We build inverted microscopes for screening laboratories, whose staff still crank well plates over the objective by hand.
We need a two-axis motorised specimen stage to fit our stand and controller.

1. 200 a year, from a precision milling shop. Its mill holds 0.03 mm at best, in one set-up, and one fitter assembles.
2. Travel of at least 108 × 72 mm, to reach every well of a standard plate.
3. Carries 5 kg, holder included.
4. Steps 9 mm in 0.2 s fully loaded, settling excluded, and cruises at 250 mm/s.
5. Returns to a spot within 2 µm.
6. Can be pushed by hand with the power off.
7. Survives running into the end of travel at cruising speed, fully loaded.
8. Takes our 258 × 155 mm drop-in holder, carried on its short edges, without play or tools, and lets it be levelled. Its front right corner is bevelled.
9. A 60 mm circle round the optical axis stays open at every position.
10. Stand, in mm from the optical axis (x right, y back): M5 threads in level lands at (−112, −61), (112, −61), (112, 61) and (−118, 111). Between x = −80 and 94 the stand rises 6 mm above the lands. Right of x = 124 there is 10 mm free below them.
11. The objective turret turns within x −90 to 70 and y −70 to 88, up to 17 mm above the lands.
12. One 26-way high-density D-sub plug to the controller, which gives 5 V for electronics, and 24 V at up to 1 A rms a motor line.
13. At mid-travel no larger than 470 × 330 × 65 mm, loose cable excluded, and no heavier than 10.5 kg.
14. Works at 5 to 40 °C, is wiped with alcohol, and keeps drips from a tipped dish off live wiring.
15. Travels by carrier with its slides held and their guides unloaded.

## Design

**What moves, and how hard**

I size for a little more than asked: 6 kg and 300 mm/s, with 121 × 81 mm of free travel. The moving plates should come to about 5 kg, so the lower axis pushes 11 kg. A 9 mm step in 0.2 s, half speeding up and half braking, needs 4 × 0.009 / 0.2² = 0.9 m/s², or 10 N plus drag. The height is harder. Two axes, their drives and the turret room must share 65 mm round an open middle.

**Drive: screw or magnets**

A plain screw and nut holds its place without power, which is attractive. With a 2 mm lead, though, it must turn at 7,500 rpm for 250 mm/s, and it cannot be pushed back by hand. A 10 mm lead can be pushed, but then 2 µm is 1/5,000 of a turn through a nut that wears, and even a 28 mm square motor is too tall for one layer. I choose flat linear motors. They have nothing to wear and slide freely when off. The price is that position is held by servo current alone.

An iron-cored motor gives more thrust for its size, but at 0.5 T over a 114 × 35 mm coil row it pulls on the guides with about 400 N and cogs. Ironless coils do neither. Magnets on both sides would strengthen the field but add about 9 mm to each motor. One side gives 18 mm in all: 4 yoke, 5 magnet, 0.6 air, 0.3 resin, 6.5 coil and 1.6 board.

Each coil has 265 turns of 0.4 mm wire. Over the turns' mean length of 30.5 mm, its two sides give 265 × 2 × 0.0305 = 16.2 N per ampere and tesla. Six coils in three phases act like three at full strength, and 1 A rms peaks at 1.41 A, so with an estimated useful field of 0.26 T I expect 18 N. Drag should take about 2.5 N at top speed, leaving 15.5 N. A phase is two coils of 3 ohms in series, so this needs 1.73 × 1.41 × 6 = 15 V between lines. Top speed adds about 4 V, still within the 24.

The magnets move and the coils stay on the plate below. Moving coils would put a second flexing cable on the top plate; this way it has no wires. The X track needs 121 + 114 mm plus twice the 3 mm by which its coils stand off centre, and 17 magnets at 14.25 mm cover that. Y needs 14.

**Three plates round a hole**

The base carries the X guides, the middle plate the Y guides, and the top plate the holder. The X motor lies along the front and the Y motor in a wing on the right, leaving the middle open. The top plate's opening sets the narrowest passage: it measures 155.4 mm from front to rear, and 42.5 mm of motion to the buffer leaves 35.2 mm beside the axis. The right edge of the middle plate's window is 100 mm from the axis, and 62.5 mm of motion leaves 37.5 mm.

The base stands on feet 5 mm above its lowest face. Its underside steps up 7.5 mm over the raised part of the stand and 19 mm over the turret. Only the part right of x = 125, which houses wiring and plug, hangs below the lands.

The plates are 6061-T6. I estimate 6.5 kg of aluminium in them, which would be 19 kg in steel. At 200 a year they are milled from solid, which asks for round inside corners. Deep pockets release stress, so the plates are roughed, stress relieved, then finished. They are black anodised with rail seats and threads masked.

**Guides that forgive 0.03 mm**

A 9 mm miniature ball rail with its carriage is about 10 mm high, and balls entering the loaded track disturb a micrometre move. A size 3 crossed roller way is 8 mm high and takes load in every direction. I use two 200 mm pairs an axis. The X cage is 127 mm long and runs half the 125 mm stroke, so it sweeps 189.5 mm and stays between the rails. A pinion in each cage meshes with racks in the rails, so hard acceleration cannot make it creep.

At the corner of travel one X rail carries about three quarters of 110 N. The plates are heavier on the right, so the cage's end sees about four times the mean. Spread over 12 rollers with a 45° flank, that is about 40 N on the worst one. Catalogues rate a size 3 roller at about 130 N, but preload and unequal seat heights use up part of that.

Milling to 0.03 mm cannot make a guide free of play. So one outer rail of each axis lies against a shoulder and the other has 2 mm behind it. Eight M3 set screws push it in, then M4 screws in 5 mm holes lock it from below.

**Knowing the position, and stopping**

Each axis has a 20 µm optical scale. Dividing that by 100 gives 0.2 µm steps. Head and tape lie against walls finished with the rail shoulders. Hall switches mark the ends of free travel, for homing and slow moves; braking from full speed is left to the controller's own limits.

If those fail, a screw head meets a polyurethane buffer 2 mm past the free travel. It takes ½ × 11 × 0.3² = 0.5 J, a mean of 100 N over 5 mm.

**Holder, wiring, transit**

The recess has 0.4 mm of play. A bought 20 N sprung pin in the front right corner presses the holder down and against the left and rear walls with 14 N each way. The top plate and its magnets weigh about 2 kg, so at 18 N of thrust a 5 kg holder needs 18 × 5/7 = 13 N. It stays put, narrowly; in braking from top speed drag adds to this, and friction on the supports must help. In a buffer stop it can shift within its play, and the pin brings it back only if friction stays below 14 N, or 0.29 of a 5 kg holder's weight. That is to be tested; if it fails, the pin must be stronger. Six M4 set screws level it.

One braided loop feeds the middle plate from the base. Rubber boots take the squeeze of its clamps. A bent stainless lid, a film lid and a bottom cover with two drains protect the wiring. For transit a 6 × 30 mm shoulder screw passes both moving plates through 6.1 mm holes and seats on the base with its head 1 mm clear, so it never clamps the rollers.

The yokes are mild steel, for flux, with milled ribs that space the magnets. The coil frames are printed resin, since metal there would drag in the field. Cover and strap are laser cut, and buffers are cut with a steel-rule die. Guides, magnets, encoders, pin and screws are bought.

**Order of assembly**

The plug board goes into the base, then the potted X coil unit, readhead, limit board and stop screw. The X cables are laid, the guides go in, and the film lid is stuck on. The middle plate, with its magnets, tape and buffers already fitted below, is lowered between the rails, screwed on, preloaded and locked. Y coils, sensors and guides follow, then the loop and wing lid. The top plate repeats the sequence. Supports, cover, tuning and an error map finish the job. The M5 mounting screws are reached from above by sliding the plates aside.

**Check against the brief**

- Volume and shop: 200 a year leaves the fitter about a working day for each, which a trial build must confirm; accuracy is to be tested. No milled face is held closer than 0.03 mm, but the middle plate has such faces on both sides, which one set-up reaches only if the plate stands on edge. The preload takes up sideways errors, not unequal seat heights.
- Travel: met, 121 × 81 mm.
- Load: not yet shown for the rollers. What preload and a 0.03 mm seat error add to their 40 N has to be worked out. The middle plate's left side is its weak member. Counting only its 16.5 × 20.5 mm wall less the set-screw holes, 40 N over 193.5 mm bends it about 0.01 mm. The front and rear arms bend too, since the Y guides stand 45 mm beyond the ends of the X rails. The focus shift is to be tested.
- Step and cruise: 15.5 N on 10 kg gives 9 mm in 0.15 s. To be tested, since the thrust is an estimate.
- Return within 2 µm: to be tested. The X scale lies 85 mm from the axis and the Y scale up to 229 mm, at the right end of X travel, so 10 µrad of yaw costs 0.9 and 2.3 µm. The motors also push off the axis, by 126 mm in X and up to 260 mm in Y. The error map removes only what repeats. The rest of the yaw must stay within 2 µm / 229 mm = 8.7 µrad, or the Y scale must move nearer the axis. Heat counts too: 1 °C between base and middle plate shifts X by 95 × 0.023 = 2.2 µm, so warm-up drift must be measured.
- Hand movement: met, against about 2.5 N of drag. Equally, nothing holds the slides when power fails.
- End stop: to be tested on the buffers.
- Holder: met for the recess and levelling. The pin's place depends on the size of the bevel, which must still be asked of the buyer. Its hold in hard braking is to be tested.
- Open circle: met over the travel, with 70 mm where the buffers are first touched. A full-speed stop narrows it further for a moment. The right edge of the middle plate's window, 100 mm from the axis, then leaves 2 × (100 − 62.5 − 5) = 65 mm in X; at 97 mm it would leave 59 mm, which is 1 mm short. In Y the top plate's opening, 155 mm plus the holder's play, leaves 155.4 − 2 × (42.5 + 5) = 60.4 mm, so the end-stop test must also measure how far the buffers give.
- Stand and turret: met, with 1.5 mm over the stand and 2 mm over the turret. On the right the base takes 5 of the 10 mm free.
- Plug and supply: met. Eleven lines an axis, 5 V and ground take 24 of the 26 pins, and the motors need about 19 of the 24 V at 1 A.
- Size: met, 423 × 296 × 58 mm. Mass: estimated 9.1 kg, to be weighed.
- Environment: to be tested. The lids shed drips, but nothing is sealed and the rail ends are open, so they need wiping and fresh grease.
- Transit: the screw blocks both slides, but its strength under the shocks of 5 kg of plates has to be worked out; missed for the guides. The screw adds no load to the rollers, but they still carry the plates' weight and its shocks, which the packing must soften. Before the plates are released for milling, the middle and top ones must get removable transit supports that lead weight and shocks past the rollers without straining the guides. Still to be worked out are where they bear, how stiff they must be beside the preloaded rollers, and how the fitter sets them to take the weight without forcing the plates up. These are to be drop tested. The model doesn't have these supports yet.

design.py (build123d, millimetres) builds the pieces and their assembly, and ends with product, the parts list, where each made piece names the folder of its shop programs. Its other words: bodies: what moves as one, the first standing still; joins: how the copies of a body hold; joints: a tree, each at 0 in the pose drawn; stops: copies that meet at the end of a range; couples: gears, screws, belts and cables; order: each copy with the way it comes from, and how far; show: about six seconds of the product at work; stands: false if it is held, hung or bolted down; mounted: what a wall, door or bench holds; planet: wheels on a carrier; part_of: the larger machine; carries: the load of its use; yearly: how many are made in a year; spec: the ratings, loads, sizes and flows of such a product; harnesses: wires and cables with their ends, holds and runs, cut to length; tolerances: datums, sizes and fits that matter, by piece. Part 1 of 2:

FILE: design.py
"""Two-axis linear motor stage for an inverted microscope."""
from collections import namedtuple
from math import degrees, pi

from build123d import *


# The three plates have their origin on the optical axis at mid-travel, z = 0 under the base.
# Rectangles are given as left, right, front, rear.
X_TRAVEL, Y_TRAVEL, OVERRUN = 121, 81, 2  # free travel; the limit sensors trip in the overrun at each end, before a buffer is met
X_STROKE, Y_STROKE = X_TRAVEL + 2 * OVERRUN, Y_TRAVEL + 2 * OVERRUN
X_POSE, Y_POSE = -3, 12
OUT = 300  # beyond every edge
R_SMALL, R_LARGE = 3.5, 7  # milled inside corners
PITCH = {2: 0.4, 3: 0.5, 4: 0.7, 5: 0.8}

# Crossed roller way, size 3: a pair is 18 x 8, rollers 3, holes at 25
RAIL_L, RAIL_W, RAIL_H, PAIR_W = 200, 8.3, 8, 18
RAIL_HOLE, RAIL_CBORE = 5.5, 3.1  # hole from the middle of the pair; depth of its counterbore
RAIL_ROW = [25 * (i - 3.5) for i in range(8)]
ROLLER_D, ROLLER_PITCH, X_ROLLERS, Y_ROLLERS = 3, 5, 24, 28
TEETH, TOOTH_PITCH, PINION_T = 8, 2, 0.8  # a pinion at mid-cage meshes with a rack in the root of each vee, so the cage cannot creep
PINION_D, ADDENDUM = TEETH * TOOTH_PITCH / pi, 0.45
END_SCREW = 4.7  # from the middle of the pair
RELIEF, RELIEF_W, RAIL_GRIP = 0.5, 10, 2.8  # room under a moving rail; plate left under a rail screw's head
# The first outer rail of an axis lies against its shoulder; the second is pushed in by set screws, then locked from below
PRELOAD_GAP, PRELOAD_THREAD, PRELOAD_L, WASHER = 2, 7, 8, (9, 0.8, 4.3)  # the set screws take thread lock
X_FRONT, X_REAR, X_SEAT = -86, 107.5, 27  # middles of the X pairs, and their seat
Y_PAIR, Y_RAIL_MID, Y_SEAT, Y_STAGGER = 145.5, 2, 43, 3  # stagger: inner rails behind outer ones at mid-travel

# Ironless three-phase motor: six coils face eight magnets of alternating polarity
POLE, X_POLES, Y_POLES = 14.25, 17, 14
MAGNET, MAGNET_PLAY, RIB_H = (13, 35, 5), 0.25, 0.5  # ribs on the yoke space the magnets
COIL_W, COIL_L, COIL_H, COIL_LEG, COIL_R, COIL_WIRE = 18.7, 38, 6.5, 7.5, 8.5, 0.4
COIL_ROW = [POLE * 4 / 3 * (i - 2.5) for i in range(6)]
COIL_PADS = [(0, 7), (8.7, -17.5)]  # where the start and the finish are soldered
CUT_OUT, CUT_OUTS = (2.8, 6.6, 1.2), [(u, -1) for u in COIL_ROW[:3]]  # a thermal cut-out for each phase, in the eye of a coil
FRAME_L, POTTING_L, POTTING_SKIN, AIR_GAP = 123, 115.5, 0.3, 0.6
COIL_PLAY, NEST_DEPTH, PEG, PEGS = 0.2, 5, (2, 1.2), [(-59.5, 0), (59.5, -8)]
PCB, BOARD_R, COIL_BOARD = 1.6, 2.5, (140, 41)
COIL_SCREWS = [(u, v) for u in (-65.5, 65.5) for v in (-16, 16)]
YOKE_T, YOKE_GRIP = 4, 1.8  # grip: plate left under a yoke screw's head
MOTOR_H = YOKE_T + MAGNET[2] + AIR_GAP + POTTING_SKIN + COIL_H + PCB
X_YOKE, X_TRACK, X_YOKE_TOP, X_COILS = (248, 36), -126, 40, 3
Y_YOKE, Y_TRACK, Y_YOKE_TOP = (206, 36), 199.5, 52.5
X_POCKET, Y_POCKET, POCKET_HALF = (-130, 150), (-74, 76), 21  # long, to keep the aluminium and its eddy drag away from the magnets
X_YOKE_SCREWS = [(37.5 * i, v) for i in range(-3, 4) for v in (-11, 9)]
Y_YOKE_SCREWS = [(34 * i - 78.5, v) for i in range(6) for v in (-11, 11)]

# Readhead and limit board, placed along (u) and across (v) an axis from the readhead
# The head lies against a wall of its pocket and the tape against a wall of its groove; both are finished with the rail shoulders
HEAD, HEAD_SCREWS, HEAD_GRIP = (20.5, 12.7, 8.35), [(-7, 3.5), (4, -3.5)], 3
SCALE_W, SCALE_T, SCALE_SPARE, RIDE = 6, 0.35, 19, 2.5  # 0.15 of steel on 0.2 of adhesive; the readhead rides within 0.1
HEAD_DROP, LIMIT_DROP = RIDE + HEAD[2], 6.1  # seats below the moving face
LIMIT_BOARD, LIMIT_AT, LIMIT_SCREWS = (36, 17), (48, 1.5), [(-6, -5.4), (6, -5.4)]
HALLS = [(-4, 5.5), (5, 5.5)]
SENSOR_ROOM, HEAD_ROOM, LEAD_ROOM = (-14, 74, -8, 11), (-14, 26, -8, HEAD[1] / 2), (67, 96, -7, 8)
FLAG_D, FLAG_H, FLAG_REACH = 4, 3, 4  # magnets, south pole down, that trip the limit sensors from 2.5 to 4 aside
STOP_W, BUFFER_L, BUFFER_H, STRIKER_D = 8, 14, 4, 7  # a buffer stops 11 kg from 300 mm/s within 5 mm, and 8 are free
X_STOP, Y_STOP = -99.5, 130  # lines of the stop slots

# Base plate
BASE_LEFT, BASE_RIGHT, BASE_FRONT, BASE_REAR, BASE_R = -126, 224, -149, 129, 10
BAY_SIDE, BAY_FRONT, BAY_REAR, BAY_LEFT = 238, 72, 143, 138  # the corner that houses the connector
BASE_H, BASE_FLOOR, WALL_FRONT, WALL_END = 34.5, 29, -104, 100
FOOT_Z, FOOT_END, FOOT_REAR, ARCH_Z, ARCH = 5, 125, -48, 12.5, (-81, 95)
CHANNEL, CHANNEL_Z, TRENCH, TRENCH_Z = (-132, -118), 23, (76, 180), 17
BASE_WINDOW, WINDOW_BULGE, WINDOW_CHAMFER, TURRET_R, TURRET_Z = (-94, 70, -65, 65), 100, 2, 115, 24
TURRET = (BASE_WINDOW[0], 76, -76, 94)  # room for the objectives
REAR_FOOT, MOUNTS = (-100, 100), [(-112, -61), (112, -61), (112, 61), (-118, 111)]  # the foot's inner corner; M5 into the stand
BAY, BAY_Z, SHELF_Z, RACEWAY = (155, 231, 78, 141), 21, 17.8, (185, 201)
SHELF_W, SHELF_FRONT, RACEWAY_TURN = 11, 118, (162, RACEWAY[1], CHANNEL[0], -112)
MAIN_BOARD, MAIN_AT = (74, 30), (193, 125.5)
MAIN_SOCKETS = {"J2": 26.5, "J3": 11, "J4": -5.5, "J5": -21.5}  # along its front edge: X motor, X sensors, Y sensors, Y motor
MAIN_SCREWS = [(u, v) for u in (-32, 32) for v in (-2, 10)]
DSUB_W, DSUB_H, DSUB_POSTS = 39.2, 12.5, 33.3  # high-density D-sub 26, shell A (IEC 60807-3)
DSUB_LOCKS = [(way * DSUB_POSTS / 2, -4.94) for way in (-1, 1)]
COVER_T, COVER_Z = 1.52, 3.2
COVER_OUTLINE = [(156, -142), (212, -142), (212, 74.5), (235, 74.5), (235, BAY_REAR), (144, BAY_REAR), (144, 66), (156, 66)]
COVER_SCREWS = [(207, -136), (162, -105), (207, -20), (162, 20), (207, 66), (149.5, 137)]
DRAINS, TRENCH_LID, FILM_T = [(176, -125), (176, 86)], (158, 195, 73, 97.5), 0.5  # under both wire passages; over the rear one
SLEEVE_AT, SLEEVE_NOSE, COLLAR_D, COLLAR_SCREW = (90, 15), (10, 8), 20, 7.3  # y, z; width and length
SLEEVE_BORE, SLEEVE_SLIT, SLEEVE_TONGUE, SLEEVE_FLANGE, SLEEVE_PLAY = 7.1, (2, 7.5), 12, (17, 2.5), 0.1
BOOT, BOOT_PROUD = (7, 14, 4.6), 4  # a rubber boot on the loop takes the squeeze of each clamp and eases the bend

# Middle plate
MID_LEFT, MID_RIGHT, MID_FRONT, MID_REAR, WING_RIGHT, WING_FRONT = -173, 175, -147, 129, 224, -93.5
KEEL_Z, WING_Z, DECK_Z, LIP_Z, DECK_HALF, WING_BLOCK = 30, 42, 45, 50.5, 134.5, 207
MID_UNDER = X_SEAT + RAIL_H + RELIEF
MID_WINDOW, MID_WINDOW_R, NOTCH, NOTCH_Z = (-143, 100, -73, 73), 18, (-9, 51, 60, 95), 42
WIRE_ROOMS, WIRE_Z, LOOP_GROOVE = [(160.5, 208, 72, 96), (178.5, 208, 72, 115)], 32, (30, 7.4)  # clear of the X rail's channel below
STRAP, STRAP_AT, STRAP_Z, STRAP_SCREWS = (8, 24, 1.9), (219.5, 108), 38.4, [(0, -8), (0, 8)]  # squeezes the boot by 0.6
LID, LID_STEP, LID_T, LID_R, LID_SCREWS = (155.5, 223, 62, 124), 173, 0.38, 0.5, [(179, 120), (220, 84)]  # steps from the lip down to the wing

# Top plate
TOP_LEFT, TOP_HALF, TOP_Z, TOP_KEEL, SKIRT_LEFT = -172, 104, 58, 45.5, 176
TOP_UNDER = Y_SEAT + RAIL_H + RELIEF
HOLDER, HOLDER_PLAY, TOP_WINDOW, RECESS_R, LEDGE_Z = (258, 155), 0.4, 232, 8, 55
RECESS = [size + HOLDER_PLAY for size in HOLDER]
# A sprung pin in the front right corner gives way by 0.4, and presses the holder's bevelled corner down and against the left and rear walls
CLIP_AT, CLIP_BODY, CLIP_HEAD, CLIP_STROKE = (127.2, -75.7), (6, 7), 3, 0.8
THUMB_AT, THUMB_R = (100, -37), 20
SUPPORTS = [(x, y) for x in (-122, 122) for y in (-55, 0, 55)]
SUPPORT_PROUD = 0.3  # the supports level the holder; thread lock keeps them set
ACCESSORY_HOLES, EDGE_HOLE = [(-140, -64.5), (-140, 0), (133, -64.5), (133, 0), (133, 64.5)], (-164.5, 0)
BADGE, BADGE_DEPTH, LABEL_AT, LABEL_SIDE = (143, 187, -101, -87.5), 0.6, (202.5, -94.5), 26
# For transit, a shoulder screw from the packing (ISO 7379, 6 x 30) pins the plates at mid-travel; it seats on the base with its head 1 clear
LOCK_AT, LOCK_D = (-115, 92), 6.1

# Where the parts of each axis stand on their plates
X_MOTOR, Y_MOTOR = Pos(X_COILS, X_TRACK, X_YOKE_TOP - MOTOR_H), Pos(Y_TRACK, 0, Y_YOKE_TOP - MOTOR_H) * Rot(Z=90)
X_MAGNETS, Y_MAGNETS = Pos(0, X_TRACK, X_YOKE_TOP - YOKE_T), Pos(Y_TRACK, 0, Y_YOKE_TOP - YOKE_T) * Rot(Z=90)
X_SENSE, Y_SENSE = Pos(95, 85, KEEL_Z), Pos(168.5, -5, TOP_UNDER) * Rot(Z=90)
X_SLOT, Y_SLOT = Pos(0, X_STOP, MID_UNDER + BUFFER_H), Pos(Y_STOP, 0, TOP_KEEL + BUFFER_H) * Rot(Z=90)
X_GUIDES = [Pos(0, X_FRONT, X_SEAT) * Rot(Z=180), Pos(0, X_REAR, X_SEAT)]
Y_GUIDES = [Pos(Y_PAIR, Y_RAIL_MID, Y_SEAT) * Rot(Z=-90), Pos(-Y_PAIR, Y_RAIL_MID, Y_SEAT) * Rot(Z=90)]
TAPE_SEAT, HEAD_SEAT, LIMIT_SEAT = Pos(Z=SCALE_T), Pos(Z=-HEAD_DROP), Pos(*LIMIT_AT, -LIMIT_DROP)
MAIN_SEAT, STRAP_SEAT = Pos(*MAIN_AT, SHELF_Z) * Rot(Y=180), Pos(*STRAP_AT, STRAP_Z)
SLEEVE_SEAT = Pos(BAY_SIDE, *SLEEVE_AT) * Rot(Y=90)
COLLAR_SEAT = Pos(-2.5, -COLLAR_SCREW, SLEEVE_NOSE[1] / 2) * Rot(Y=-90)
CLIP_SEAT = Pos(*CLIP_AT, LEDGE_Z) * Rot(Z=-45)
RAIL_ENDS = [Pos(way * RAIL_L / 2, END_SCREW) * Rot(Y=way * 90) for way in (-1, 1)]
MID, TOP, FLIP = Pos(X_POSE, 0), Pos(X_POSE, Y_POSE), Rot(X=180)


def spots(points, z=0, frame=Pos()):
    return [frame * Pos(u, v, z) for u, v in points]


def rail_spots(guides, side, z):
    """Screw places of the outer (side 1) or inner (side -1) rails, z above their seat."""
    return [guide * Pos(u, side * RAIL_HOLE, z) for guide in guides for u in RAIL_ROW]


def preload_spots(guide, out):
    """Places behind the outer rail, z pointing away from it."""
    return [guide * Pos(u, PAIR_W / 2 + out, RAIL_H / 2) * Rot(X=-90) for u in RAIL_ROW]


def flag_spots(sense, travel):
    """Each magnet comes within reach of its sensor at one end of the free travel."""
    return [sense * Pos(*LIMIT_AT) * Pos(u + way * (travel / 2 + FLAG_REACH), v) for (u, v), way in zip(HALLS, (-1, 1))]


def buffer_spots(slot, stroke):
    return [slot * Rot(Z=turn) * Pos((stroke + STRIKER_D) / 2, 0, -BUFFER_H) for turn in (180, 0)]


# A group of like holes, running along -z of each place. thread: tapped depth; head: counterbore diameter and depth
Holes = namedtuple("Holes", "places d depth thread head reamed", defaults=(0, None, False))
BASE_HOLES = {
    "datum rail screws": Holes(rail_spots(X_GUIDES[:1], 1, 0), 3, 8.5, 6.5),
    "locking screws": Holes([p * FLIP for p in rail_spots(X_GUIDES[1:], 1, ARCH_Z - X_SEAT)], 5, 16, head=(10, X_SEAT - ARCH_Z - RAIL_GRIP)),
    "transit lock": Holes(spots([LOCK_AT], BASE_FLOOR), 5, 13.5, 11),
    "coil screws": Holes(spots(COIL_SCREWS, 0, X_MOTOR), 3, 7.5, 5.5),
    "striker": Holes(spots([(0, X_STOP)], BASE_H), 4, 10, 7.5),
    "readhead screws": Holes(spots(HEAD_SCREWS, 0, X_SENSE * HEAD_SEAT), 2, 5, 3.7),
    "limit board screws": Holes(spots(LIMIT_SCREWS, 0, X_SENSE * LIMIT_SEAT), 2, 7, 5.2),
    "mounting holes": Holes(spots(MOUNTS, BASE_FLOOR), 5.5, 25, head=(10, 8)),
    "board screws": Holes(spots(MAIN_SCREWS, 0, MAIN_SEAT), 3, 6.6, 5.2),
    "cover screws": Holes([p * FLIP for p in spots(COVER_SCREWS, COVER_Z)], 3, 7.5, 5.5),
}
MID_HOLES = {
    "x rail screws": Holes(rail_spots(X_GUIDES, -1, DECK_Z - X_SEAT), 4.5, 11, head=(8, 4.7)),
    "yoke screws": Holes(spots(X_YOKE_SCREWS, DECK_Z - X_YOKE_TOP + YOKE_T, X_MAGNETS), 3.4, 6, head=(6.2, DECK_Z - X_YOKE_TOP - YOKE_GRIP)),
    "datum rail screws": Holes(rail_spots(Y_GUIDES[:1], 1, 0), 3, 9, 6.5),
    "locking screws": Holes([p * FLIP for p in rail_spots(Y_GUIDES[1:], 1, KEEL_Z - Y_SEAT)], 5, 14.5, head=(10, Y_SEAT - KEEL_Z - RAIL_GRIP)),
    "coil screws": Holes(spots(COIL_SCREWS, 0, Y_MOTOR), 3, 7.5, 6),
    "striker": Holes(spots([(Y_STOP, 0)], DECK_Z), 4, 10, 7.5),
    "readhead screws": Holes(spots(HEAD_SCREWS, 0, Y_SENSE * HEAD_SEAT), 2, 5, 3.7),
    "limit board screws": Holes(spots(LIMIT_SCREWS, 0, Y_SENSE * LIMIT_SEAT), 2, 7, 5.2),
    "strap screws": Holes(spots(STRAP_SCREWS, 0, STRAP_SEAT), 3, 7.5, 5.5),
    "lid screws": Holes(spots(LID_SCREWS, WING_Z), 2, 7.2, 6),
    "limit magnets": Holes([p * FLIP for p in flag_spots(X_SENSE, X_TRAVEL)], FLAG_D + 0.1, FLAG_H),
    "transit lock": Holes(spots([LOCK_AT], DECK_Z), LOCK_D, 17),
}
TOP_HOLES = {
    "rail screws": Holes(rail_spots([Pos(0, Y_STAGGER) * g for g in Y_GUIDES], -1, TOP_Z - Y_SEAT), 4.5, 8.5,
                         head=(8, TOP_Z - Y_SEAT - RAIL_H - RAIL_GRIP)),
    "yoke screws": Holes(spots(Y_YOKE_SCREWS, TOP_Z - Y_YOKE_TOP + YOKE_T, Y_MAGNETS), 3.4, 7, head=(6.2, TOP_Z - Y_YOKE_TOP - YOKE_GRIP)),
    "holder supports": Holes(spots(SUPPORTS, LEDGE_Z), 4, 13, 11.5),
    "accessory holes": Holes(spots(ACCESSORY_HOLES, TOP_Z), 3, 7.2, 5),
    "limit magnets": Holes([p * FLIP for p in flag_spots(Y_SENSE, Y_TRAVEL)], FLAG_D + 0.1, FLAG_H),
    "plain holes": Holes(spots([LOCK_AT, EDGE_HOLE], TOP_Z), LOCK_D, 14.5),
    "holder clip": Holes([CLIP_SEAT], CLIP_BODY[0], 12.5, reamed=True),
}
X_WALL, Y_WALL = BASE_REAR - X_REAR - PAIR_W / 2, -MID_LEFT - Y_PAIR - PAIR_W / 2  # plate edge to the preloaded rail
X_PRELOAD, Y_PRELOAD = (Holes(preload_spots(guide, wall), 3, wall + 0.5, wall - 0.5, (4, wall - PRELOAD_GAP - PRELOAD_THREAD))
                        for guide, wall in ((X_GUIDES[1], X_WALL), (Y_GUIDES[1], Y_WALL)))


def heads(holes):
    """Places of the screws that sit in these counterbores."""
    return [place * Pos(Z=-holes.head[1]) for place in holes.places]


def level(z):
    return Plane.XY.offset(z)


def patch(x0, x1, y0, y1, r=0, mode=Mode.ADD):
    with Locations(((x0 + x1) / 2, (y0 + y1) / 2)):
        if r:
            RectangleRounded(x1 - x0, y1 - y0, r, mode=mode)
        else:
            Rectangle(x1 - x0, y1 - y0, mode=mode)


def round_corners(sketch, corners, r):
    fillet([sketch.vertices().sort_by_distance((x, y, 0))[0] for x, y in corners], r)


def clear_above():
    extrude(amount=TOP_Z, mode=Mode.SUBTRACT)


def clear_below():
    extrude(amount=-TOP_Z, mode=Mode.SUBTRACT)


def drill(*groups):
    down = dict(align=(Align.CENTER, Align.CENTER, Align.MAX), mode=Mode.SUBTRACT)
    for holes in groups:
        with Locations(*holes.places):
            if holes.thread:
                Cylinder((holes.d - PITCH[holes.d]) / 2, holes.depth, **down)
            Cylinder(holes.d / 2, holes.thread or holes.depth, **down)
            if holes.head:
                Cylinder(holes.head[0] / 2, holes.head[1], **down)


def sensor_room():
    """Seats of readhead and limit board, and the way out for their cable."""
    with BuildPart() as room:
        with BuildSketch(level(-HEAD_DROP)):
            patch(*HEAD_ROOM, R_SMALL)
            patch(*LEAD_ROOM, R_SMALL)
        extrude(amount=TOP_Z)
        with BuildSketch(level(-LIMIT_DROP)):
            patch(*SENSOR_ROOM, R_SMALL)
        extrude(amount=TOP_Z)
    return room.part


def tape_groove(travel):
    half = (travel + SCALE_SPARE) / 2 + R_SMALL
    patch(-half, half, -SCALE_W / 2 - 2, SCALE_W / 2, R_SMALL)


def make_base_plate():
    room = sensor_room()
    with BuildPart() as base:
        with BuildSketch() as outline:
            Polygon((BASE_LEFT, BASE_FRONT), (BASE_RIGHT, BASE_FRONT), (BASE_RIGHT, BAY_FRONT), (BAY_SIDE, BAY_FRONT), (BAY_SIDE, BAY_REAR),
                    (BAY_LEFT, BAY_REAR), (BAY_LEFT, BASE_REAR), (BASE_LEFT, BASE_REAR), align=None)
            round_corners(outline, [(BASE_RIGHT, BAY_FRONT), (BAY_LEFT, BASE_REAR)], BASE_R)
        extrude(amount=BASE_H)
        # Floor, rail seats against their walls, and reliefs under the moving rails
        front, rear = X_FRONT - PAIR_W / 2, X_REAR + PAIR_W / 2 + PRELOAD_GAP
        with BuildSketch(level(BASE_FLOOR)):
            patch(-OUT, OUT, -OUT, WALL_FRONT)
            patch(-OUT, OUT, front, rear)
            patch(WALL_END, OUT, rear, OUT)
        clear_above()
        with BuildSketch(level(X_SEAT)):
            patch(-OUT, OUT, front, X_FRONT)
            patch(-OUT, MID_RIGHT, X_REAR - RELIEF_W, rear, R_SMALL)
        clear_above()
        with BuildSketch(level(X_SEAT - RELIEF)):
            patch(-OUT, OUT, X_FRONT, X_FRONT + RELIEF_W)
            patch(-OUT, MID_RIGHT, X_REAR - RELIEF_W, X_REAR, R_SMALL)
        clear_above()
        # Motor pocket and the way of its wires
        with BuildSketch(X_MOTOR):
            patch(*X_POCKET, -POCKET_HALF, POCKET_HALF, R_SMALL)
        clear_above()
        with BuildSketch(level(CHANNEL_Z)):
            patch(TRENCH[0] + 20, OUT, *CHANNEL)
        clear_above()
        with BuildSketch(level(TRENCH_Z)):
            patch(*TRENCH, *CHANNEL, 6.5)
        clear_above()
        add(X_SENSE * room, mode=Mode.SUBTRACT)
        # Light path, and the underside stepped to suit the stand and its turret
        with BuildSketch():
            Circle(WINDOW_BULGE)
            patch(-OUT, 0, *BASE_WINDOW[2:], mode=Mode.INTERSECT)
            patch(*BASE_WINDOW, BASE_R)
        clear_above()
        chamfer(base.edges(Select.LAST).group_by(Axis.Z)[-1], WINDOW_CHAMFER)
        with BuildSketch(level(FOOT_Z)):
            patch(-OUT, FOOT_END, -OUT, OUT)
        clear_below()
        with BuildSketch(level(ARCH_Z)):
            patch(*ARCH, -OUT, OUT)
            patch(-OUT, ARCH[0], FOOT_REAR, OUT)
            patch(-OUT, *REAR_FOOT, OUT, mode=Mode.SUBTRACT)
        clear_below()
        with BuildSketch(level(TURRET_Z)):
            Circle(TURRET_R)
            patch(-OUT, 0, *TURRET[2:], mode=Mode.INTERSECT)
            patch(*TURRET, R_LARGE)
        clear_below()
        # Connector bay and raceway under their cover
        with BuildSketch(level(COVER_Z)) as recess:
            Polygon(*[(x, OUT if y == BAY_REAR else y) for x, y in COVER_OUTLINE], align=None)
            fillet(recess.vertices(), R_SMALL)
            offset(amount=0.5)
        clear_below()
        with BuildSketch(level(SHELF_Z)):
            patch(*BAY, R_SMALL)
            with Locations((MAIN_AT[0], BAY_REAR)):
                Rectangle(DSUB_W + 1, 20)
        clear_below()
        with BuildSketch(level(BAY_Z)):
            patch(*BAY[:3], SHELF_FRONT, R_SMALL)
            patch(BAY[0] + SHELF_W, BAY[1] - SHELF_W, *BAY[2:], R_SMALL)
            patch(*RACEWAY, CHANNEL[0], SHELF_FRONT, R_LARGE)
            patch(*RACEWAY_TURN, R_LARGE)
            with Locations((BAY_SIDE, SLEEVE_AT[0])):
                Rectangle(20, SLEEVE_TONGUE + 2 * SLEEVE_PLAY)
        clear_below()
        drill(*BASE_HOLES.values(), X_PRELOAD)
    return base.part


def keel(grow):
    """The thick part under the middle plate, against which the X rails lie."""
    front, rear = X_FRONT + PAIR_W / 2 - grow, X_REAR - PAIR_W / 2 + grow
    corners = [(WING_BLOCK, front), (MID_RIGHT, rear)]
    with BuildSketch() as shape:
        Polygon((-OUT, front), corners[0], (WING_BLOCK, -OUT), (OUT, -OUT), (OUT, OUT), (MID_RIGHT, OUT), corners[1], (-OUT, rear), align=None)
        round_corners(shape, corners, R_LARGE)
    return shape.sketch


def make_middle_plate():
    room, steps = sensor_room(), [(X_SEAT + RAIL_H, keel(0)), (MID_UNDER, keel(PAIR_W / 2))]
    with BuildPart() as middle:
        with BuildSketch(level(KEEL_Z)) as outline:
            patch(MID_LEFT, MID_RIGHT, MID_FRONT, MID_REAR)
            patch(MID_RIGHT, WING_RIGHT, WING_FRONT, MID_REAR)
            round_corners(outline, [(MID_RIGHT, WING_FRONT)], R_LARGE)
            patch(*MID_WINDOW, MID_WINDOW_R, mode=Mode.SUBTRACT)
        extrude(amount=LIP_Z - KEEL_Z)
        # Deck, Y rail seats between the lips, reliefs and wing; the seats are masked and stay bright
        shoulder = Y_PAIR + PAIR_W / 2
        with BuildSketch(level(DECK_Z)):
            patch(-DECK_HALF, DECK_HALF, -OUT, OUT)
        clear_above()
        with BuildSketch(level(Y_SEAT)):
            patch(-shoulder - PRELOAD_GAP, -Y_PAIR, -OUT, OUT)
            patch(Y_PAIR, shoulder, -OUT, OUT)
        clear_above()
        with BuildSketch(level(Y_SEAT - RELIEF)):
            patch(DECK_HALF, Y_PAIR, -OUT, OUT)
            mirror(about=Plane.YZ)
        clear_above()
        with BuildSketch(level(WING_Z)):
            patch(MID_RIGHT, OUT, -OUT, OUT)
            patch(LID_STEP, OUT, LID[2] - R_SMALL, OUT, R_SMALL)
        clear_above()
        with BuildSketch(level(NOTCH_Z)):
            patch(*NOTCH, R_SMALL)
        clear_above()
        # Y motor pocket, sensors, wire room and the loop's way out
        with BuildSketch(Y_MOTOR):
            patch(*Y_POCKET, -POCKET_HALF, POCKET_HALF, R_SMALL)
        clear_above()
        add(Y_SENSE * room, mode=Mode.SUBTRACT)
        with BuildSketch(level(WIRE_Z)):
            for wire_room in WIRE_ROOMS:
                patch(*wire_room, R_SMALL)
            with Locations(STRAP_AT):
                Rectangle(*LOOP_GROOVE)
        clear_above()
        with BuildSketch(STRAP_SEAT):
            RectangleRounded(LOOP_GROOVE[0], STRAP[1] + 1, R_SMALL)
        clear_above()
        # Underside: X rail pads, magnet pocket, stop slot and tape groove
        for z, shape in steps:
            with BuildSketch(level(z)):
                Rectangle(2 * OUT, 2 * OUT)
                add(shape, mode=Mode.SUBTRACT)
            clear_below()
        with BuildSketch(X_MAGNETS * Pos(Z=YOKE_T)):
            RectangleRounded(X_YOKE[0] + 2, X_YOKE[1] + 2, R_SMALL)
        clear_below()
        with BuildSketch(X_SLOT):
            SlotOverall(X_STROKE + STRIKER_D + 2 * BUFFER_L, STOP_W)
        clear_below()
        with BuildSketch(X_SENSE * TAPE_SEAT):
            tape_groove(X_TRAVEL)
        clear_below()
        drill(*MID_HOLES.values(), Y_PRELOAD)
    return middle.part


def make_top_plate():
    with BuildPart() as top:
        with BuildSketch(level(TOP_KEEL)):
            patch(TOP_LEFT, WING_RIGHT, -TOP_HALF, TOP_HALF)
            RectangleRounded(TOP_WINDOW, RECESS[1], RECESS_R, mode=Mode.SUBTRACT)
            with Locations(THUMB_AT):
                Circle(THUMB_R, mode=Mode.SUBTRACT)
        extrude(amount=TOP_Z - TOP_KEEL)
        with BuildSketch(level(LEDGE_Z)):
            RectangleRounded(*RECESS, RECESS_R)
            with Locations(CLIP_AT):
                Circle(R_SMALL)
        clear_above()
        with BuildSketch(level(TOP_Z - BADGE_DEPTH)):
            patch(*BADGE, R_SMALL)
        clear_above()
        # Underside: rail pads, room for the lips, magnet channel, stop slot and tape groove
        with BuildSketch(level(Y_SEAT + RAIL_H)):
            patch(Y_PAIR - PAIR_W / 2, Y_PAIR, -OUT, OUT)
            mirror(about=Plane.YZ)
        clear_below()
        with BuildSketch(level(TOP_UNDER)):
            patch(-OUT, -Y_PAIR, -OUT, OUT)
            patch(Y_PAIR, SKIRT_LEFT, -OUT, OUT)
        clear_below()
        with BuildSketch(Y_MAGNETS * Pos(Z=YOKE_T)):
            Rectangle(OUT, Y_YOKE[1] + 4)
        clear_below()
        with BuildSketch(Y_SLOT):
            SlotOverall(Y_STROKE + STRIKER_D + 2 * BUFFER_L, STOP_W)
        clear_below()
        with BuildSketch(Y_SENSE * TAPE_SEAT):
            tape_groove(Y_TRAVEL)
        clear_below()
        drill(*TOP_HOLES.values())
    return top.part


def magnet_row(poles):
    return [((i - (poles - 1) / 2) * POLE, 0) for i in range(poles)]


def yoke(size, screws, poles):
    with BuildPart() as plate:
        with BuildSketch(level(-RIB_H)):
            RectangleRounded(*size, 2)
            with Locations(*screws):
                Circle(1.5, mode=Mode.SUBTRACT)  # M3
        extrude(amount=YOKE_T + RIB_H)
        with BuildSketch():
            with Locations(*magnet_row(poles)):
                Rectangle(MAGNET[0] + MAGNET_PLAY, OUT)
        clear_below()
    return plate.part


def make_x_yoke():
    return yoke(X_YOKE, X_YOKE_SCREWS, X_POLES)


def make_y_yoke():
    return yoke(Y_YOKE, Y_YOKE_SCREWS, Y_POLES)


def make_coil():
    with BuildPart() as coil:
        with BuildSketch():
            RectangleRounded(COIL_W, COIL_L, COIL_R)
            offset(amount=-COIL_LEG, mode=Mode.SUBTRACT)
        extrude(amount=COIL_H)
        with BuildSketch():  # start and finish of the wire
            with Locations(*COIL_PADS):
                Rectangle(COIL_WIRE, 5, align=(Align.CENTER, Align.MIN))
        extrude(amount=COIL_WIRE)
    return coil.part


def coil_window():
    """A nest for the round end of each coil, and room for the solder joints at the other."""
    half = COIL_L / 2 + COIL_PLAY
    with BuildSketch() as window:
        patch(-POTTING_L / 2, POTTING_L / 2, -half, half - NEST_DEPTH, 1)
        with Locations(*[(u, 0) for u in COIL_ROW]):
            RectangleRounded(COIL_W + 2 * COIL_PLAY, 2 * half, COIL_R + COIL_PLAY)
    return window.sketch


def make_coil_frame():
    window = coil_window()
    with BuildPart() as frame:
        with BuildSketch():
            RectangleRounded(FRAME_L, COIL_BOARD[1], 2)
            add(window, mode=Mode.SUBTRACT)
        extrude(amount=COIL_H + POTTING_SKIN)
        with BuildSketch():
            with Locations(*PEGS):
                Circle(PEG[0] / 2)
        extrude(amount=-PEG[1])
    return frame.part


def make_coil_potting():
    coil, window = make_coil(), coil_window()
    with BuildPart() as potting:
        extrude(window, amount=COIL_H + POTTING_SKIN)
        with Locations(*[(u, 0) for u in COIL_ROW]):
            add(coil, mode=Mode.SUBTRACT)
        with BuildSketch():
            with Locations(*CUT_OUTS):
                Rectangle(*CUT_OUT[:2])
        extrude(amount=CUT_OUT[2], mode=Mode.SUBTRACT)
    return potting.part


def flat(length, width, thickness, r, holes, d):
    with BuildPart() as plate:
        with BuildSketch():
            RectangleRounded(length, width, r)
            with Locations(*holes):
                Circle(d / 2, mode=Mode.SUBTRACT)
        extrude(amount=thickness)
    return plate.part


def make_coil_board():
    blank = flat(*COIL_BOARD, PCB, BOARD_R, COIL_SCREWS, 3.2)
    with BuildPart() as board:
        add(blank)
        with Locations(*PEGS):
            Hole(PEG[0] / 2 + 0.1)
    return board.part


def make_limit_board():
    return flat(*LIMIT_BOARD, PCB, BOARD_R, LIMIT_SCREWS, 2.2)


def make_main_board():
    return flat(*MAIN_BOARD, PCB, BOARD_R, MAIN_SCREWS + [(u, MAIN_BOARD[1] / 2 + v) for u, v in DSUB_LOCKS], 3.2)


def make_cable_strap():
    return flat(*STRAP, 2, STRAP_SCREWS, 3.4)


def make_buffer():
    """Polyurethane, 90 Shore A; its round end lies in the end of a stop slot."""
    with BuildPart() as buffer:
        with BuildSketch():
            patch(0, BUFFER_L - STOP_W / 2, -STOP_W / 2, STOP_W / 2)
            with Locations((BUFFER_L - STOP_W / 2, 0)):
                Circle(STOP_W / 2)
        extrude(amount=BUFFER_H)
    return buffer.part


def make_cover():
    with BuildPart() as cover:
        with BuildSketch() as outline:
            Polygon(*COVER_OUTLINE, align=None)
            fillet(outline.vertices(), R_SMALL)
            with Locations(*COVER_SCREWS, *DRAINS):
                Circle(1.8, mode=Mode.SUBTRACT)
        extrude(amount=COVER_T)
    return cover.part


def make_wing_lid():
    """Shuts the wire room; stainless, so that the passing magnets hardly drag on it."""
    left, right, front, rear = LID
    web = LID_STEP + LID_R
    under = [(left, LIP_Z), (web, LIP_Z), (web, WING_Z), (right, WING_Z)]
    over = [(right, WING_Z + LID_T), (web + LID_T, WING_Z + LID_T), (web + LID_T, LIP_Z + LID_T), (left, LIP_Z + LID_T)]
    with BuildPart() as lid:
        with BuildSketch(Plane.XZ.offset(-rear)) as section:
            Polygon(*under, *over, align=None)
            round_corners(section, [under[1], over[1]], LID_R)
            round_corners(section, [under[2], over[2]], LID_R + LID_T)
        extrude(amount=rear - front)
        with Locations(*spots(LID_SCREWS, WING_Z)):
            Hole(1.2)
    return lid.part


def make_trench_lid():
    with BuildPart() as lid:
        with BuildSketch():
            patch(*TRENCH_LID, 2)
        extrude(amount=FILM_T)
    return lid.part


def make_cable_sleeve():
    """Slides up into a slot of the bay's wall with the loop already in it; the collar closes its slit nose on the boot."""
    top, bottom, wall = SLEEVE_AT[1] - BAY_Z, SLEEVE_AT[1] - COVER_Z - SLEEVE_PLAY, BAY_SIDE - BAY[1]
    with BuildPart() as sleeve:
        for width, length in ((SLEEVE_TONGUE, wall), (SLEEVE_FLANGE[0], -SLEEVE_FLANGE[1])):
            with BuildSketch(level(-wall)):
                patch(top, bottom, -width / 2, width / 2)
            extrude(amount=length)
        with BuildSketch():
            Circle(SLEEVE_NOSE[0] / 2)
        extrude(amount=SLEEVE_NOSE[1])
        Hole(SLEEVE_BORE / 2)
        with BuildSketch(level(SLEEVE_NOSE[1])):
            Rectangle(SLEEVE_SLIT[0], COLLAR_D)
        extrude(amount=-SLEEVE_SLIT[1], mode=Mode.SUBTRACT)
    return sleeve.part


# Bought parts
def block(length, width, height):
    with BuildPart() as part:
        with BuildSketch():
            Rectangle(length, width)
        extrude(amount=height)
    return part.part


def disc(d, height, bore=0):
    with BuildPart() as part:
        with BuildSketch():
            Circle(d / 2)
            if bore:
                Circle(bore / 2, mode=Mode.SUBTRACT)
        extrude(amount=height)
    return part.part


def screw(d, length, key, head_d=0, head_h=0, dome=0.3):
    with BuildPart() as part:
        with BuildSketch():
            Circle(d / 2)
        extrude(amount=-length)
        if head_d:
            with BuildSketch():
                Circle(head_d / 2)
            extrude(amount=head_h)
            fillet(part.edges().sort_by(Axis.Z)[-1], dome)
        with BuildSketch(level(head_h)):
            RegularPolygon(key / 2, 6, major_radius=False)
        extrude(amount=-0.4 * d, mode=Mode.SUBTRACT)
    return part.part


def make_rail():
    """Lies along x with its vee toward the rollers on the x axis, counterbores up."""
    apex = ROLLER_D / 2 ** 0.5
    with BuildPart() as part:
        with BuildSketch(Plane.YZ):
            patch(PAIR_W / 2 - RAIL_W, PAIR_W / 2, -RAIL_H / 2, RAIL_H / 2)
            RegularPolygon(apex, 4, mode=Mode.SUBTRACT)
            Rectangle(PINION_D - 2 * ADDENDUM, PINION_T + 0.2, mode=Mode.SUBTRACT)
        extrude(amount=RAIL_L / 2, both=True)
        with BuildSketch():
            with Locations((0, PINION_D / 2)), GridLocations(TOOTH_PITCH, 0, int(X_STROKE / TOOTH_PITCH) + 1, 1):
                Trapezoid(1.45, 2 * ADDENDUM + 0.2, 70)
        extrude(amount=PINION_T / 2 + 0.1, both=True, mode=Mode.SUBTRACT)
        with Locations(*[(u, RAIL_HOLE, RAIL_H / 2) for u in RAIL_ROW]):
            CounterBoreHole(2, 3, RAIL_CBORE)  # tapped M4, and passes an M3 screw
        with Locations(*RAIL_ENDS):
            Hole(1.5, 7)
    return part.part


def make_end_screw():
    with BuildPart() as part:
        with BuildSketch():
            Circle(3.75)
        extrude(amount=2)
        chamfer(part.edges().sort_by(Axis.Z)[-1], 0.4)
        with BuildSketch():
            Circle(1.5)
        extrude(amount=-5)
        with BuildSketch(level(2)):
            Rectangle(8, 0.8, rotation=45)
        extrude(amount=-0.9, mode=Mode.SUBTRACT)
    return part.part


def make_pinion():
    r = PINION_D / 2
    flank = [(0.25, r - 0.7), (0.48, r - 0.1), (0.28, r + ADDENDUM)]
    with BuildPart() as part:
        with BuildSketch():
            Circle(r - ADDENDUM - 0.1)
            with PolarLocations(0, TEETH):
                Polygon(*flank, *[(-u, v) for u, v in flank[::-1]], align=None)
        extrude(amount=PINION_T / 2, both=True)
    return part.part


def cage(rollers):
    with BuildPart() as part:
        Box((rollers + 1) * ROLLER_PITCH + 2, 0.6, 7)
        with Locations(*[Pos(i * ROLLER_PITCH, 0) * Rot(X=45 + 90 * i) for i in range(-rollers // 2, rollers // 2 + 1) if i]):
            Cylinder(ROLLER_D / 2, ROLLER_D - 0.2)
        Cylinder(PINION_D / 2 + ADDENDUM + 0.05, PINION_T + 0.1, mode=Mode.SUBTRACT)
    return part.part


def make_clip_body():
    """A thin sleeve, pressed in; its rolled rim keeps the pin's foot."""
    r, depth = CLIP_BODY[0] / 2 + 0.03, CLIP_BODY[1]
    with BuildPart() as part:
        with BuildSketch(Plane.XZ):
            Polygon((0, -depth), (r, -depth), (r, 0), (1.7, 0), (1.7, -0.5), (2.7, -0.5), (2.7, -1.5), (0, -1.5), align=None)
        revolve()
    return part.part


def make_clip_pin():
    """Its upper cone leads the holder in, and its lower one draws it down."""
    r, neck, height = CLIP_HEAD / 2, 0.9, TOP_Z - LEDGE_Z
    with BuildPart() as part:
        with BuildSketch(Plane.XZ):
            Polygon((0, -1.5), (1.9, -1.5), (1.9, -0.5), (neck, -0.5), (neck, 0), (r, height - 1.2), (r - 0.8, height), (0, height), align=None)
        revolve()
    return part.part


def make_readhead():
    with BuildPart() as part:
        with BuildSketch():
            RectangleRounded(*HEAD[:2], 1)
        extrude(amount=HEAD[2])
        with Locations(*spots(HEAD_SCREWS, HEAD[2])):
            CounterBoreHole(1.2, 2.1, HEAD[2] - HEAD_GRIP)
        with BuildSketch(level(HEAD[2])):  # optical window
            Rectangle(3.5, 5)
        extrude(amount=-0.3, mode=Mode.SUBTRACT)
    return part.part


def make_connector():
    """Right-angle plug; stands on z = 0 with its flange at y = 0."""
    with BuildPart() as part:
        with BuildSketch():
            patch(-DSUB_W / 2, DSUB_W / 2, -8.5, 0)
        extrude(amount=DSUB_H)
        with BuildSketch():
            with Locations(*DSUB_LOCKS):
                Circle(1.5)
        extrude(amount=-3)
        face = Plane((0, 0, DSUB_H / 2), x_dir=(-1, 0, 0), z_dir=(0, 1, 0))
        with BuildSketch(face) as shell:
            Trapezoid(27, 9.2, 80, rotation=180)
            fillet(shell.vertices(), 2.5)
            offset(amount=-0.4, mode=Mode.SUBTRACT)
            for row, (count, shift) in enumerate(((9, 0.57), (9, -0.57), (8, -0.57))):
                with Locations((shift, 1.98 * (1 - row))), GridLocations(2.29, 0, count, 1):
                    Circle(0.38)
            with GridLocations(DSUB_POSTS, 0, 2, 1):
                RegularPolygon(2.4, 6, major_radius=False)
                Circle(1.4, mode=Mode.SUBTRACT)
        extrude(amount=6)
    return part.part


def make_clamp_collar():
    with BuildPart() as part:
        with BuildSketch():
            Circle(COLLAR_D / 2)
            Circle(SLEEVE_NOSE[0] / 2, mode=Mode.SUBTRACT)
            patch(-0.75, 0.75, -COLLAR_D, 0, mode=Mode.SUBTRACT)
        extrude(amount=SLEEVE_NOSE[1])
        with Locations(COLLAR_SEAT):
            Hole(1.5)
            Hole(1.7, 2.5)
            Cylinder(2.9, COLLAR_D, align=(Align.CENTER, Align.CENTER, Align.MIN), mode=Mode.SUBTRACT)
    return part.part


def make_warning_label():
    with BuildPart() as part:
        with BuildSketch() as shape:
            Triangle(a=LABEL_SIDE, b=LABEL_SIDE, c=LABEL_SIDE)
            fillet(shape.vertices(), 0.5)
        extrude(amount=0.15)
    return part.part

GUIDES = X_GUIDES + [MID * guide for guide in Y_GUIDES]
SLID = [Pos(X_POSE, 0)] * 2 + [Pos(0, Y_POSE + Y_STAGGER)] * 2
LIFT = Pos(Z=RAIL_H / 2)
OUTER_RAILS = [guide * LIFT for guide in GUIDES]
INNER_RAILS = [slid * guide * LIFT * FLIP for slid, guide in zip(SLID, GUIDES)]
CAGE_PLACES = [Pos(slid.position / 2) * place for slid, place in zip(SLID, OUTER_RAILS)]
PINIONS = [place * Rot(Z=degrees(slid.position.dot(place.x_axis.direction) / PINION_D)) for slid, place in zip(SLID, CAGE_PLACES)]
LOOP_ENDS = [MID * Pos(WING_RIGHT, STRAP_AT[1], (WIRE_Z + STRAP_Z) / 2) * Rot(Y=90), SLEEVE_SEAT * Pos(Z=SLEEVE_NOSE[1])]
BOOTS = [end * Pos(Z=BOOT_PROUD - BOOT[1]) for end in LOOP_ENDS]
MOTORS, SENSES = [X_MOTOR, MID * Y_MOTOR], [X_SENSE, MID * Y_SENSE]
TRACKS = [(MID * X_MAGNETS, X_POLES), (TOP * Y_MAGNETS, Y_POLES)]

if __name__ == "__main__":
    rail, end_screw, x_cage, y_cage = make_rail(), make_end_screw(), cage(X_ROLLERS), cage(Y_ROLLERS)
    coil, potting, coil_board, limit_board, readhead = make_coil(), make_coil_potting(), make_coil_board(), make_limit_board(), make_readhead()
    frame, magnet, flag, buffer = make_coil_frame(), block(*MAGNET), disc(FLAG_D, FLAG_H), make_buffer()
    m2x6, m3x5, m3x10 = screw(2, 6, 1.5, 3.8, 2), screw(3, 5, 2.5, 5.5, 3), screw(3, 10, 2.5, 5.5, 3)
    m4x6, m4x8, m4x10 = (screw(4, length, 3, 7, 4) for length in (6, 8, 10))
    button, preload, support = screw(3, 6, 2, 5.7, 1.65, 1.3), screw(3, PRELOAD_L, 1.5), screw(4, 8, 2)
    assembly = Compound(children=[
        Location() * make_base_plate(),  # Base plate-1
        MID * make_middle_plate(),  # Middle plate-1
        TOP * make_top_plate(),  # Top plate-1
        *[place * rail for place in OUTER_RAILS],  # Outer rail
        *[place * rail for place in INNER_RAILS],  # Inner rail
        *[place * x_cage for place in CAGE_PLACES[:2]],  # X roller cage
        *[place * y_cage for place in CAGE_PLACES[2:]],  # Y roller cage
        *[place * make_pinion() for place in PINIONS],  # Cage pinion
        *[place * end * end_screw for place in OUTER_RAILS + INNER_RAILS for end in RAIL_ENDS],  # End screw
        *[place * m3x10 for place in rail_spots(GUIDES[::2], 1, RAIL_H - RAIL_CBORE)],  # Datum rail screw
        *[place * FLIP * disc(*WASHER) for place in rail_spots(GUIDES[1::2], 1, -RAIL_GRIP)],  # Rail washer
        *[place * FLIP * m4x8 for place in rail_spots(GUIDES[1::2], 1, -RAIL_GRIP - WASHER[1])],  # Rail locking screw
        *[MID * place * m4x10 for place in heads(MID_HOLES["x rail screws"])],  # X rail screw
        *[TOP * place * m4x8 for place in heads(TOP_HOLES["rail screws"])],  # Y rail screw
        *[place * preload for guide in GUIDES[1::2] for place in preload_spots(guide, PRELOAD_L)],  # Preload screw
        MID * X_MAGNETS * make_x_yoke(),  # X yoke-1
        TOP * Y_MAGNETS * make_y_yoke(),  # Y yoke-1
        *[place * magnet for track, poles in TRACKS for place in spots(magnet_row(poles), -MAGNET[2], track)],  # Track magnet
        *[plate * place * m3x5 for plate, holes in ((MID, MID_HOLES), (TOP, TOP_HOLES)) for place in heads(holes["yoke screws"])],  # Yoke screw
        *[motor * coil_board for motor in MOTORS],  # Coil board
        *[motor * Pos(u, 0, PCB) * coil for motor in MOTORS for u in COIL_ROW],  # Coil
        *[motor * Pos(Z=PCB) * potting for motor in MOTORS],  # Coil potting
        *[motor * Pos(Z=PCB) * frame for motor in MOTORS],  # Coil frame
        *[place * button for motor in MOTORS for place in spots(COIL_SCREWS, PCB, motor)],  # Coil screw
        *[sense * HEAD_SEAT * readhead for sense in SENSES],  # Readhead
        *[place * m2x6 for sense in SENSES for place in spots(HEAD_SCREWS, HEAD_GRIP, sense * HEAD_SEAT)],  # Readhead screw
        MID * X_SENSE * TAPE_SEAT * FLIP * block(X_TRAVEL + SCALE_SPARE, SCALE_W, SCALE_T),  # X encoder tape-1
        TOP * Y_SENSE * TAPE_SEAT * FLIP * block(Y_TRAVEL + SCALE_SPARE, SCALE_W, SCALE_T),  # Y encoder tape-1
        *[sense * LIMIT_SEAT * limit_board for sense in SENSES],  # Limit board
        *[place * m2x6 for sense in SENSES for place in spots(LIMIT_SCREWS, PCB, sense * LIMIT_SEAT)],  # Limit board screw
        *[place * flag for place in flag_spots(MID * X_SENSE, X_TRAVEL) + flag_spots(TOP * Y_SENSE, Y_TRAVEL)],  # Limit magnet
        *[place * buffer for place in buffer_spots(MID * X_SLOT, X_STROKE) + buffer_spots(TOP * Y_SLOT, Y_STROKE)],  # Buffer
        BASE_HOLES["striker"].places[0] * m4x6,  # Stop screw-1
        MID * MID_HOLES["striker"].places[0] * m4x6,  # Stop screw-2
        *[TOP * place * support for place in spots(SUPPORTS, LEDGE_Z + SUPPORT_PROUD)],  # Holder support
        TOP * CLIP_SEAT * make_clip_body(),  # Clip body-1
        TOP * CLIP_SEAT * make_clip_pin(),  # Clip pin-1
        TOP * Pos(*LABEL_AT, TOP_Z) * make_warning_label(),  # Warning label-1
        MAIN_SEAT * make_main_board(),  # Main board-1
        MAIN_SEAT * Pos(0, MAIN_BOARD[1] / 2, PCB) * make_connector(),  # Connector-1
        *[place * button for place in spots(MAIN_SCREWS, PCB, MAIN_SEAT)],  # Main board screw
        Pos(Z=COVER_Z - COVER_T) * make_cover(),  # Cover-1
        *[place * FLIP * button for place in spots(COVER_SCREWS, COVER_Z - COVER_T)],  # Cover screw
        MID * STRAP_SEAT * make_cable_strap(),  # Cable strap-1
        *[place * button for place in spots(STRAP_SCREWS, STRAP[2], MID * STRAP_SEAT)],  # Strap screw
        MID * make_wing_lid(),  # Wing lid-1
        *[MID * place * screw(2, 5, 1.5, 3.8, 2) for place in spots(LID_SCREWS, WING_Z + LID_T)],  # Lid screw
        Pos(Z=BASE_FLOOR) * make_trench_lid(),  # Trench lid-1
        *[place * disc(*BOOT) for place in BOOTS],  # Loop boot
        SLEEVE_SEAT * make_cable_sleeve(),  # Cable sleeve-1
        SLEEVE_SEAT * make_clamp_collar(),  # Clamp collar-1
        SLEEVE_SEAT * COLLAR_SEAT * screw(3, 8, 2.5, 5.5, 3),  # Collar screw-1
    ])


def copies(name, first, last):
    return [f"{name}-{i}" for i in range(first, last + 1)]


def point(place):
    return [round(v, 3) for v in place.position]


def put(names, way=(0, 0, 1), travel=40):
    return {"put": [names] if isinstance(names, str) else names, "from": way, "travel": travel}


def made(name, material, finish):
    return {name: {"folder": name.lower().replace(" ", "_"), "material": material, "finish": finish}}


def female(d, place, depth):
    return {"male": False, "d": d, "pitch": PITCH[d], "from": point(place), "to": point(place * Pos(Z=-depth))}


def rail_faces(guides, side):
    """Seats and shoulders of the outer (side 1) or inner (side -1) rails; the preloaded rail has no shoulder."""
    faces = [guide * Pos(0, side * v, z) for guide in guides for v, z in ((RAIL_HOLE, RAIL_H * (side < 0)), (PAIR_W / 2, RAIL_H / 2))]
    return faces if side < 0 else faces[:3]


def head_faces(sense):
    return [sense * HEAD_SEAT, sense * HEAD_SEAT * Pos(0, HEAD[1] / 2, 2)]


def close_faces(seat, shoulder, *faces):
    """The first rail's seat and shoulder are the datums for the other rails and for the encoder."""
    return {"general": "ISO 2768-fH", "datums": [point(seat), point(shoulder)], "features": [{"at": point(face), "place": 0.03} for face in faces]}


def on_axis(axis, nets):
    return [net if net in SUPPLY + EARTH else f"{axis}_{net}" for net in nets]


# Earth joins the plug's shell, the screens and the plates, and is kept apart from GND; the top plate has it through the preloaded rollers
SUPPLY, EARTH, PHASES, LIMITS = ["+5V", "GND"], ["EARTH"], ["U", "V", "W"], ["LIM_HI", "LIM_LO"]
ENCODER = ["SIN_P", "SIN_N", "COS_P", "COS_N", "REF_P", "REF_N"]
HEAD_NETS, SENSOR_NETS, MOTOR_NETS = (ENCODER + SUPPLY)[::-1], EARTH + ENCODER + SUPPLY + LIMITS, 2 * EARTH + PHASES
SENSOR_COLOURS = ["screen", "white", "yellow", "green", "violet", "grey", "pink", "red", "black", "blue", "orange"]
MOTOR_COLOURS, MOTOR_AMPS = ["screen", "green-yellow", "brown", "black", "grey"], 0.44
BELOW = (0, 0, -1)
CAGES = copies("X roller cage", 1, 2) + copies("Y roller cage", 1, 2)
WAY = {"bought": "anti-creep crossed roller way, size 3 x 200, with rack and pinion cage and end screws", "material": "bearing steel 100Cr6", "finish": "steel"}
CLIP = {"bought": "spring-loaded side thrust pin 6 x 7, pin 3, 20 N", "finish": "blackened steel"}
RAIL_THREADS = [female(3, end, 7) for end in RAIL_ENDS] + [female(4, Pos(u, RAIL_HOLE, -RAIL_H / 2) * FLIP, RAIL_H - RAIL_CBORE) for u in RAIL_ROW]
BLACK, BRIGHT = {"finish": "blackened steel"}, {"finish": "stainless steel"}
PLATE = "aluminium 6061-T6"
ANODISED = "black anodised"  # the masked rail seats and threads stay bright


def fixed_side(n):
    """Steps that equip the plate on which axis n (1: X, 2: Y) runs."""
    steps = [{"group": f"coil unit {n}", "steps": [{"put": [f"Coil board-{n}"]}, put(f"Coil frame-{n}"), *map(put, copies("Coil", 6 * n - 5, 6 * n)),
                                                    {"put": [f"Coil potting-{n}"], "in_place": "poured"}]},
             put(f"@coil unit {n}"), put(copies("Coil screw", 4 * n - 3, 4 * n)), put([f"Readhead-{n}", f"Limit board-{n}", f"Stop screw-{n}"]),
             put(copies("Readhead screw", 2 * n - 1, 2 * n) + copies("Limit board screw", 2 * n - 1, 2 * n))]
    for k in (2 * n - 1, 2 * n):
        along = [round(v) for v in GUIDES[k - 1].x_axis.direction]
        steps += [{"group": f"way {k}", "steps": [{"put": [f"Outer rail-{k}", CAGES[k - 1], f"Cage pinion-{k}", f"Inner rail-{k}"]},
                                                  put([f"End screw-{2 * k - 1}", f"End screw-{2 * k + 7}"], [-v for v in along], 10),
                                                  put([f"End screw-{2 * k}", f"End screw-{2 * k + 8}"], along, 10)]}, put(f"@way {k}")]
    # The locking screws go in finger-tight here, and are tightened once the preload is set
    return steps + [put(copies("Datum rail screw", 8 * n - 7, 8 * n)), *[put(copies(name, 8 * n - 7, 8 * n), BELOW) for name in ("Rail washer", "Rail locking screw")]]


def moving_side(n, plate, magnets, screws, preload_from, *first):
    """Steps that equip the moving plate of axis n, lower it between its rails and preload them."""
    axis = "XY"[n - 1]
    return [{"group": f"{axis} track", "steps": [{"put": [f"{axis} yoke-1"]}, put(magnets, BELOW)]},
            {"group": f"{axis} carriage", "steps": [{"put": [plate]}, *first, put(f"@{axis} track", BELOW), put(screws),
                                                    put([f"{axis} encoder tape-1", *copies("Limit magnet", 2 * n - 1, 2 * n), *copies("Buffer", 2 * n - 1, 2 * n)], BELOW)]},
            put(f"@{axis} carriage"), put(copies(f"{axis} rail screw", 1, 16)), put(copies("Preload screw", 8 * n - 7, 8 * n), preload_from, 25)]


def cores(axis, nets, colours, amps):
    """Pin to pin, from a board of this axis to the main board."""
    return [[net if net == there else f"{net}>{there}", str(pin), str(pin), colour, amps]
            for pin, (net, there, colour) in enumerate(zip(nets, on_axis(axis, nets), colours), 1)]


def sensor_cable(axis):
    return {"kind": "10xAWG32 screened robot cable", "d": 2.5, "from": "sensors", "to": "signal", "cores": cores(axis, SENSOR_NETS, SENSOR_COLOURS, 0.07)}


def motor_cable(axis):
    return {"kind": "4xAWG28 screened robot cable", "d": 2.5, "from": "motor", "to": "power", "cores": cores(axis, MOTOR_NETS, MOTOR_COLOURS, MOTOR_AMPS)}


def socket(board, ref, **more):
    return {"board": board, "ref": ref, "keyed": "the X and Y plugs at the main board differ in their number of pins", **more}


def head_jumper(n):
    head = SENSES[n - 1] * HEAD_SEAT * Pos(HEAD[0] / 2, 0, 5)
    return {"name": f"{'XY'[n - 1]} readhead", "after": f"Limit board screw-{2 * n}",
            "ends": {"board": {"board": f"Limit board-{n}", "ref": "J2"},
                     "head": {"on": f"Readhead-{n}", "by": "FFC 8", "at": point(head), "out": list(head.x_axis.direction), "row": list(-head.y_axis.direction)}},
            "cables": [{"kind": "FFC 8-way 0.5 pitch", "from": "head", "to": "board", "amps": 0.05}], "runs": [["head", 21, "board"]]}


def tape(plate, at, along):
    return {"by": "tape", "on": f"{plate} plate-1", "at": at, "along": along}


def boot(n):
    return {"by": f"Loop boot-{n}", "at": point(BOOTS[n - 1] * Pos(Z=BOOT[1] / 2)), "along": ALONG_X}


ALONG_X, ALONG_Y = [1, 0, 0], [0, 1, 0]
# The loop is a plug-in spare: boots, sleeve and collar are threaded on at the bench, before its four housings
THREADED = {"fitted_in_place": True}
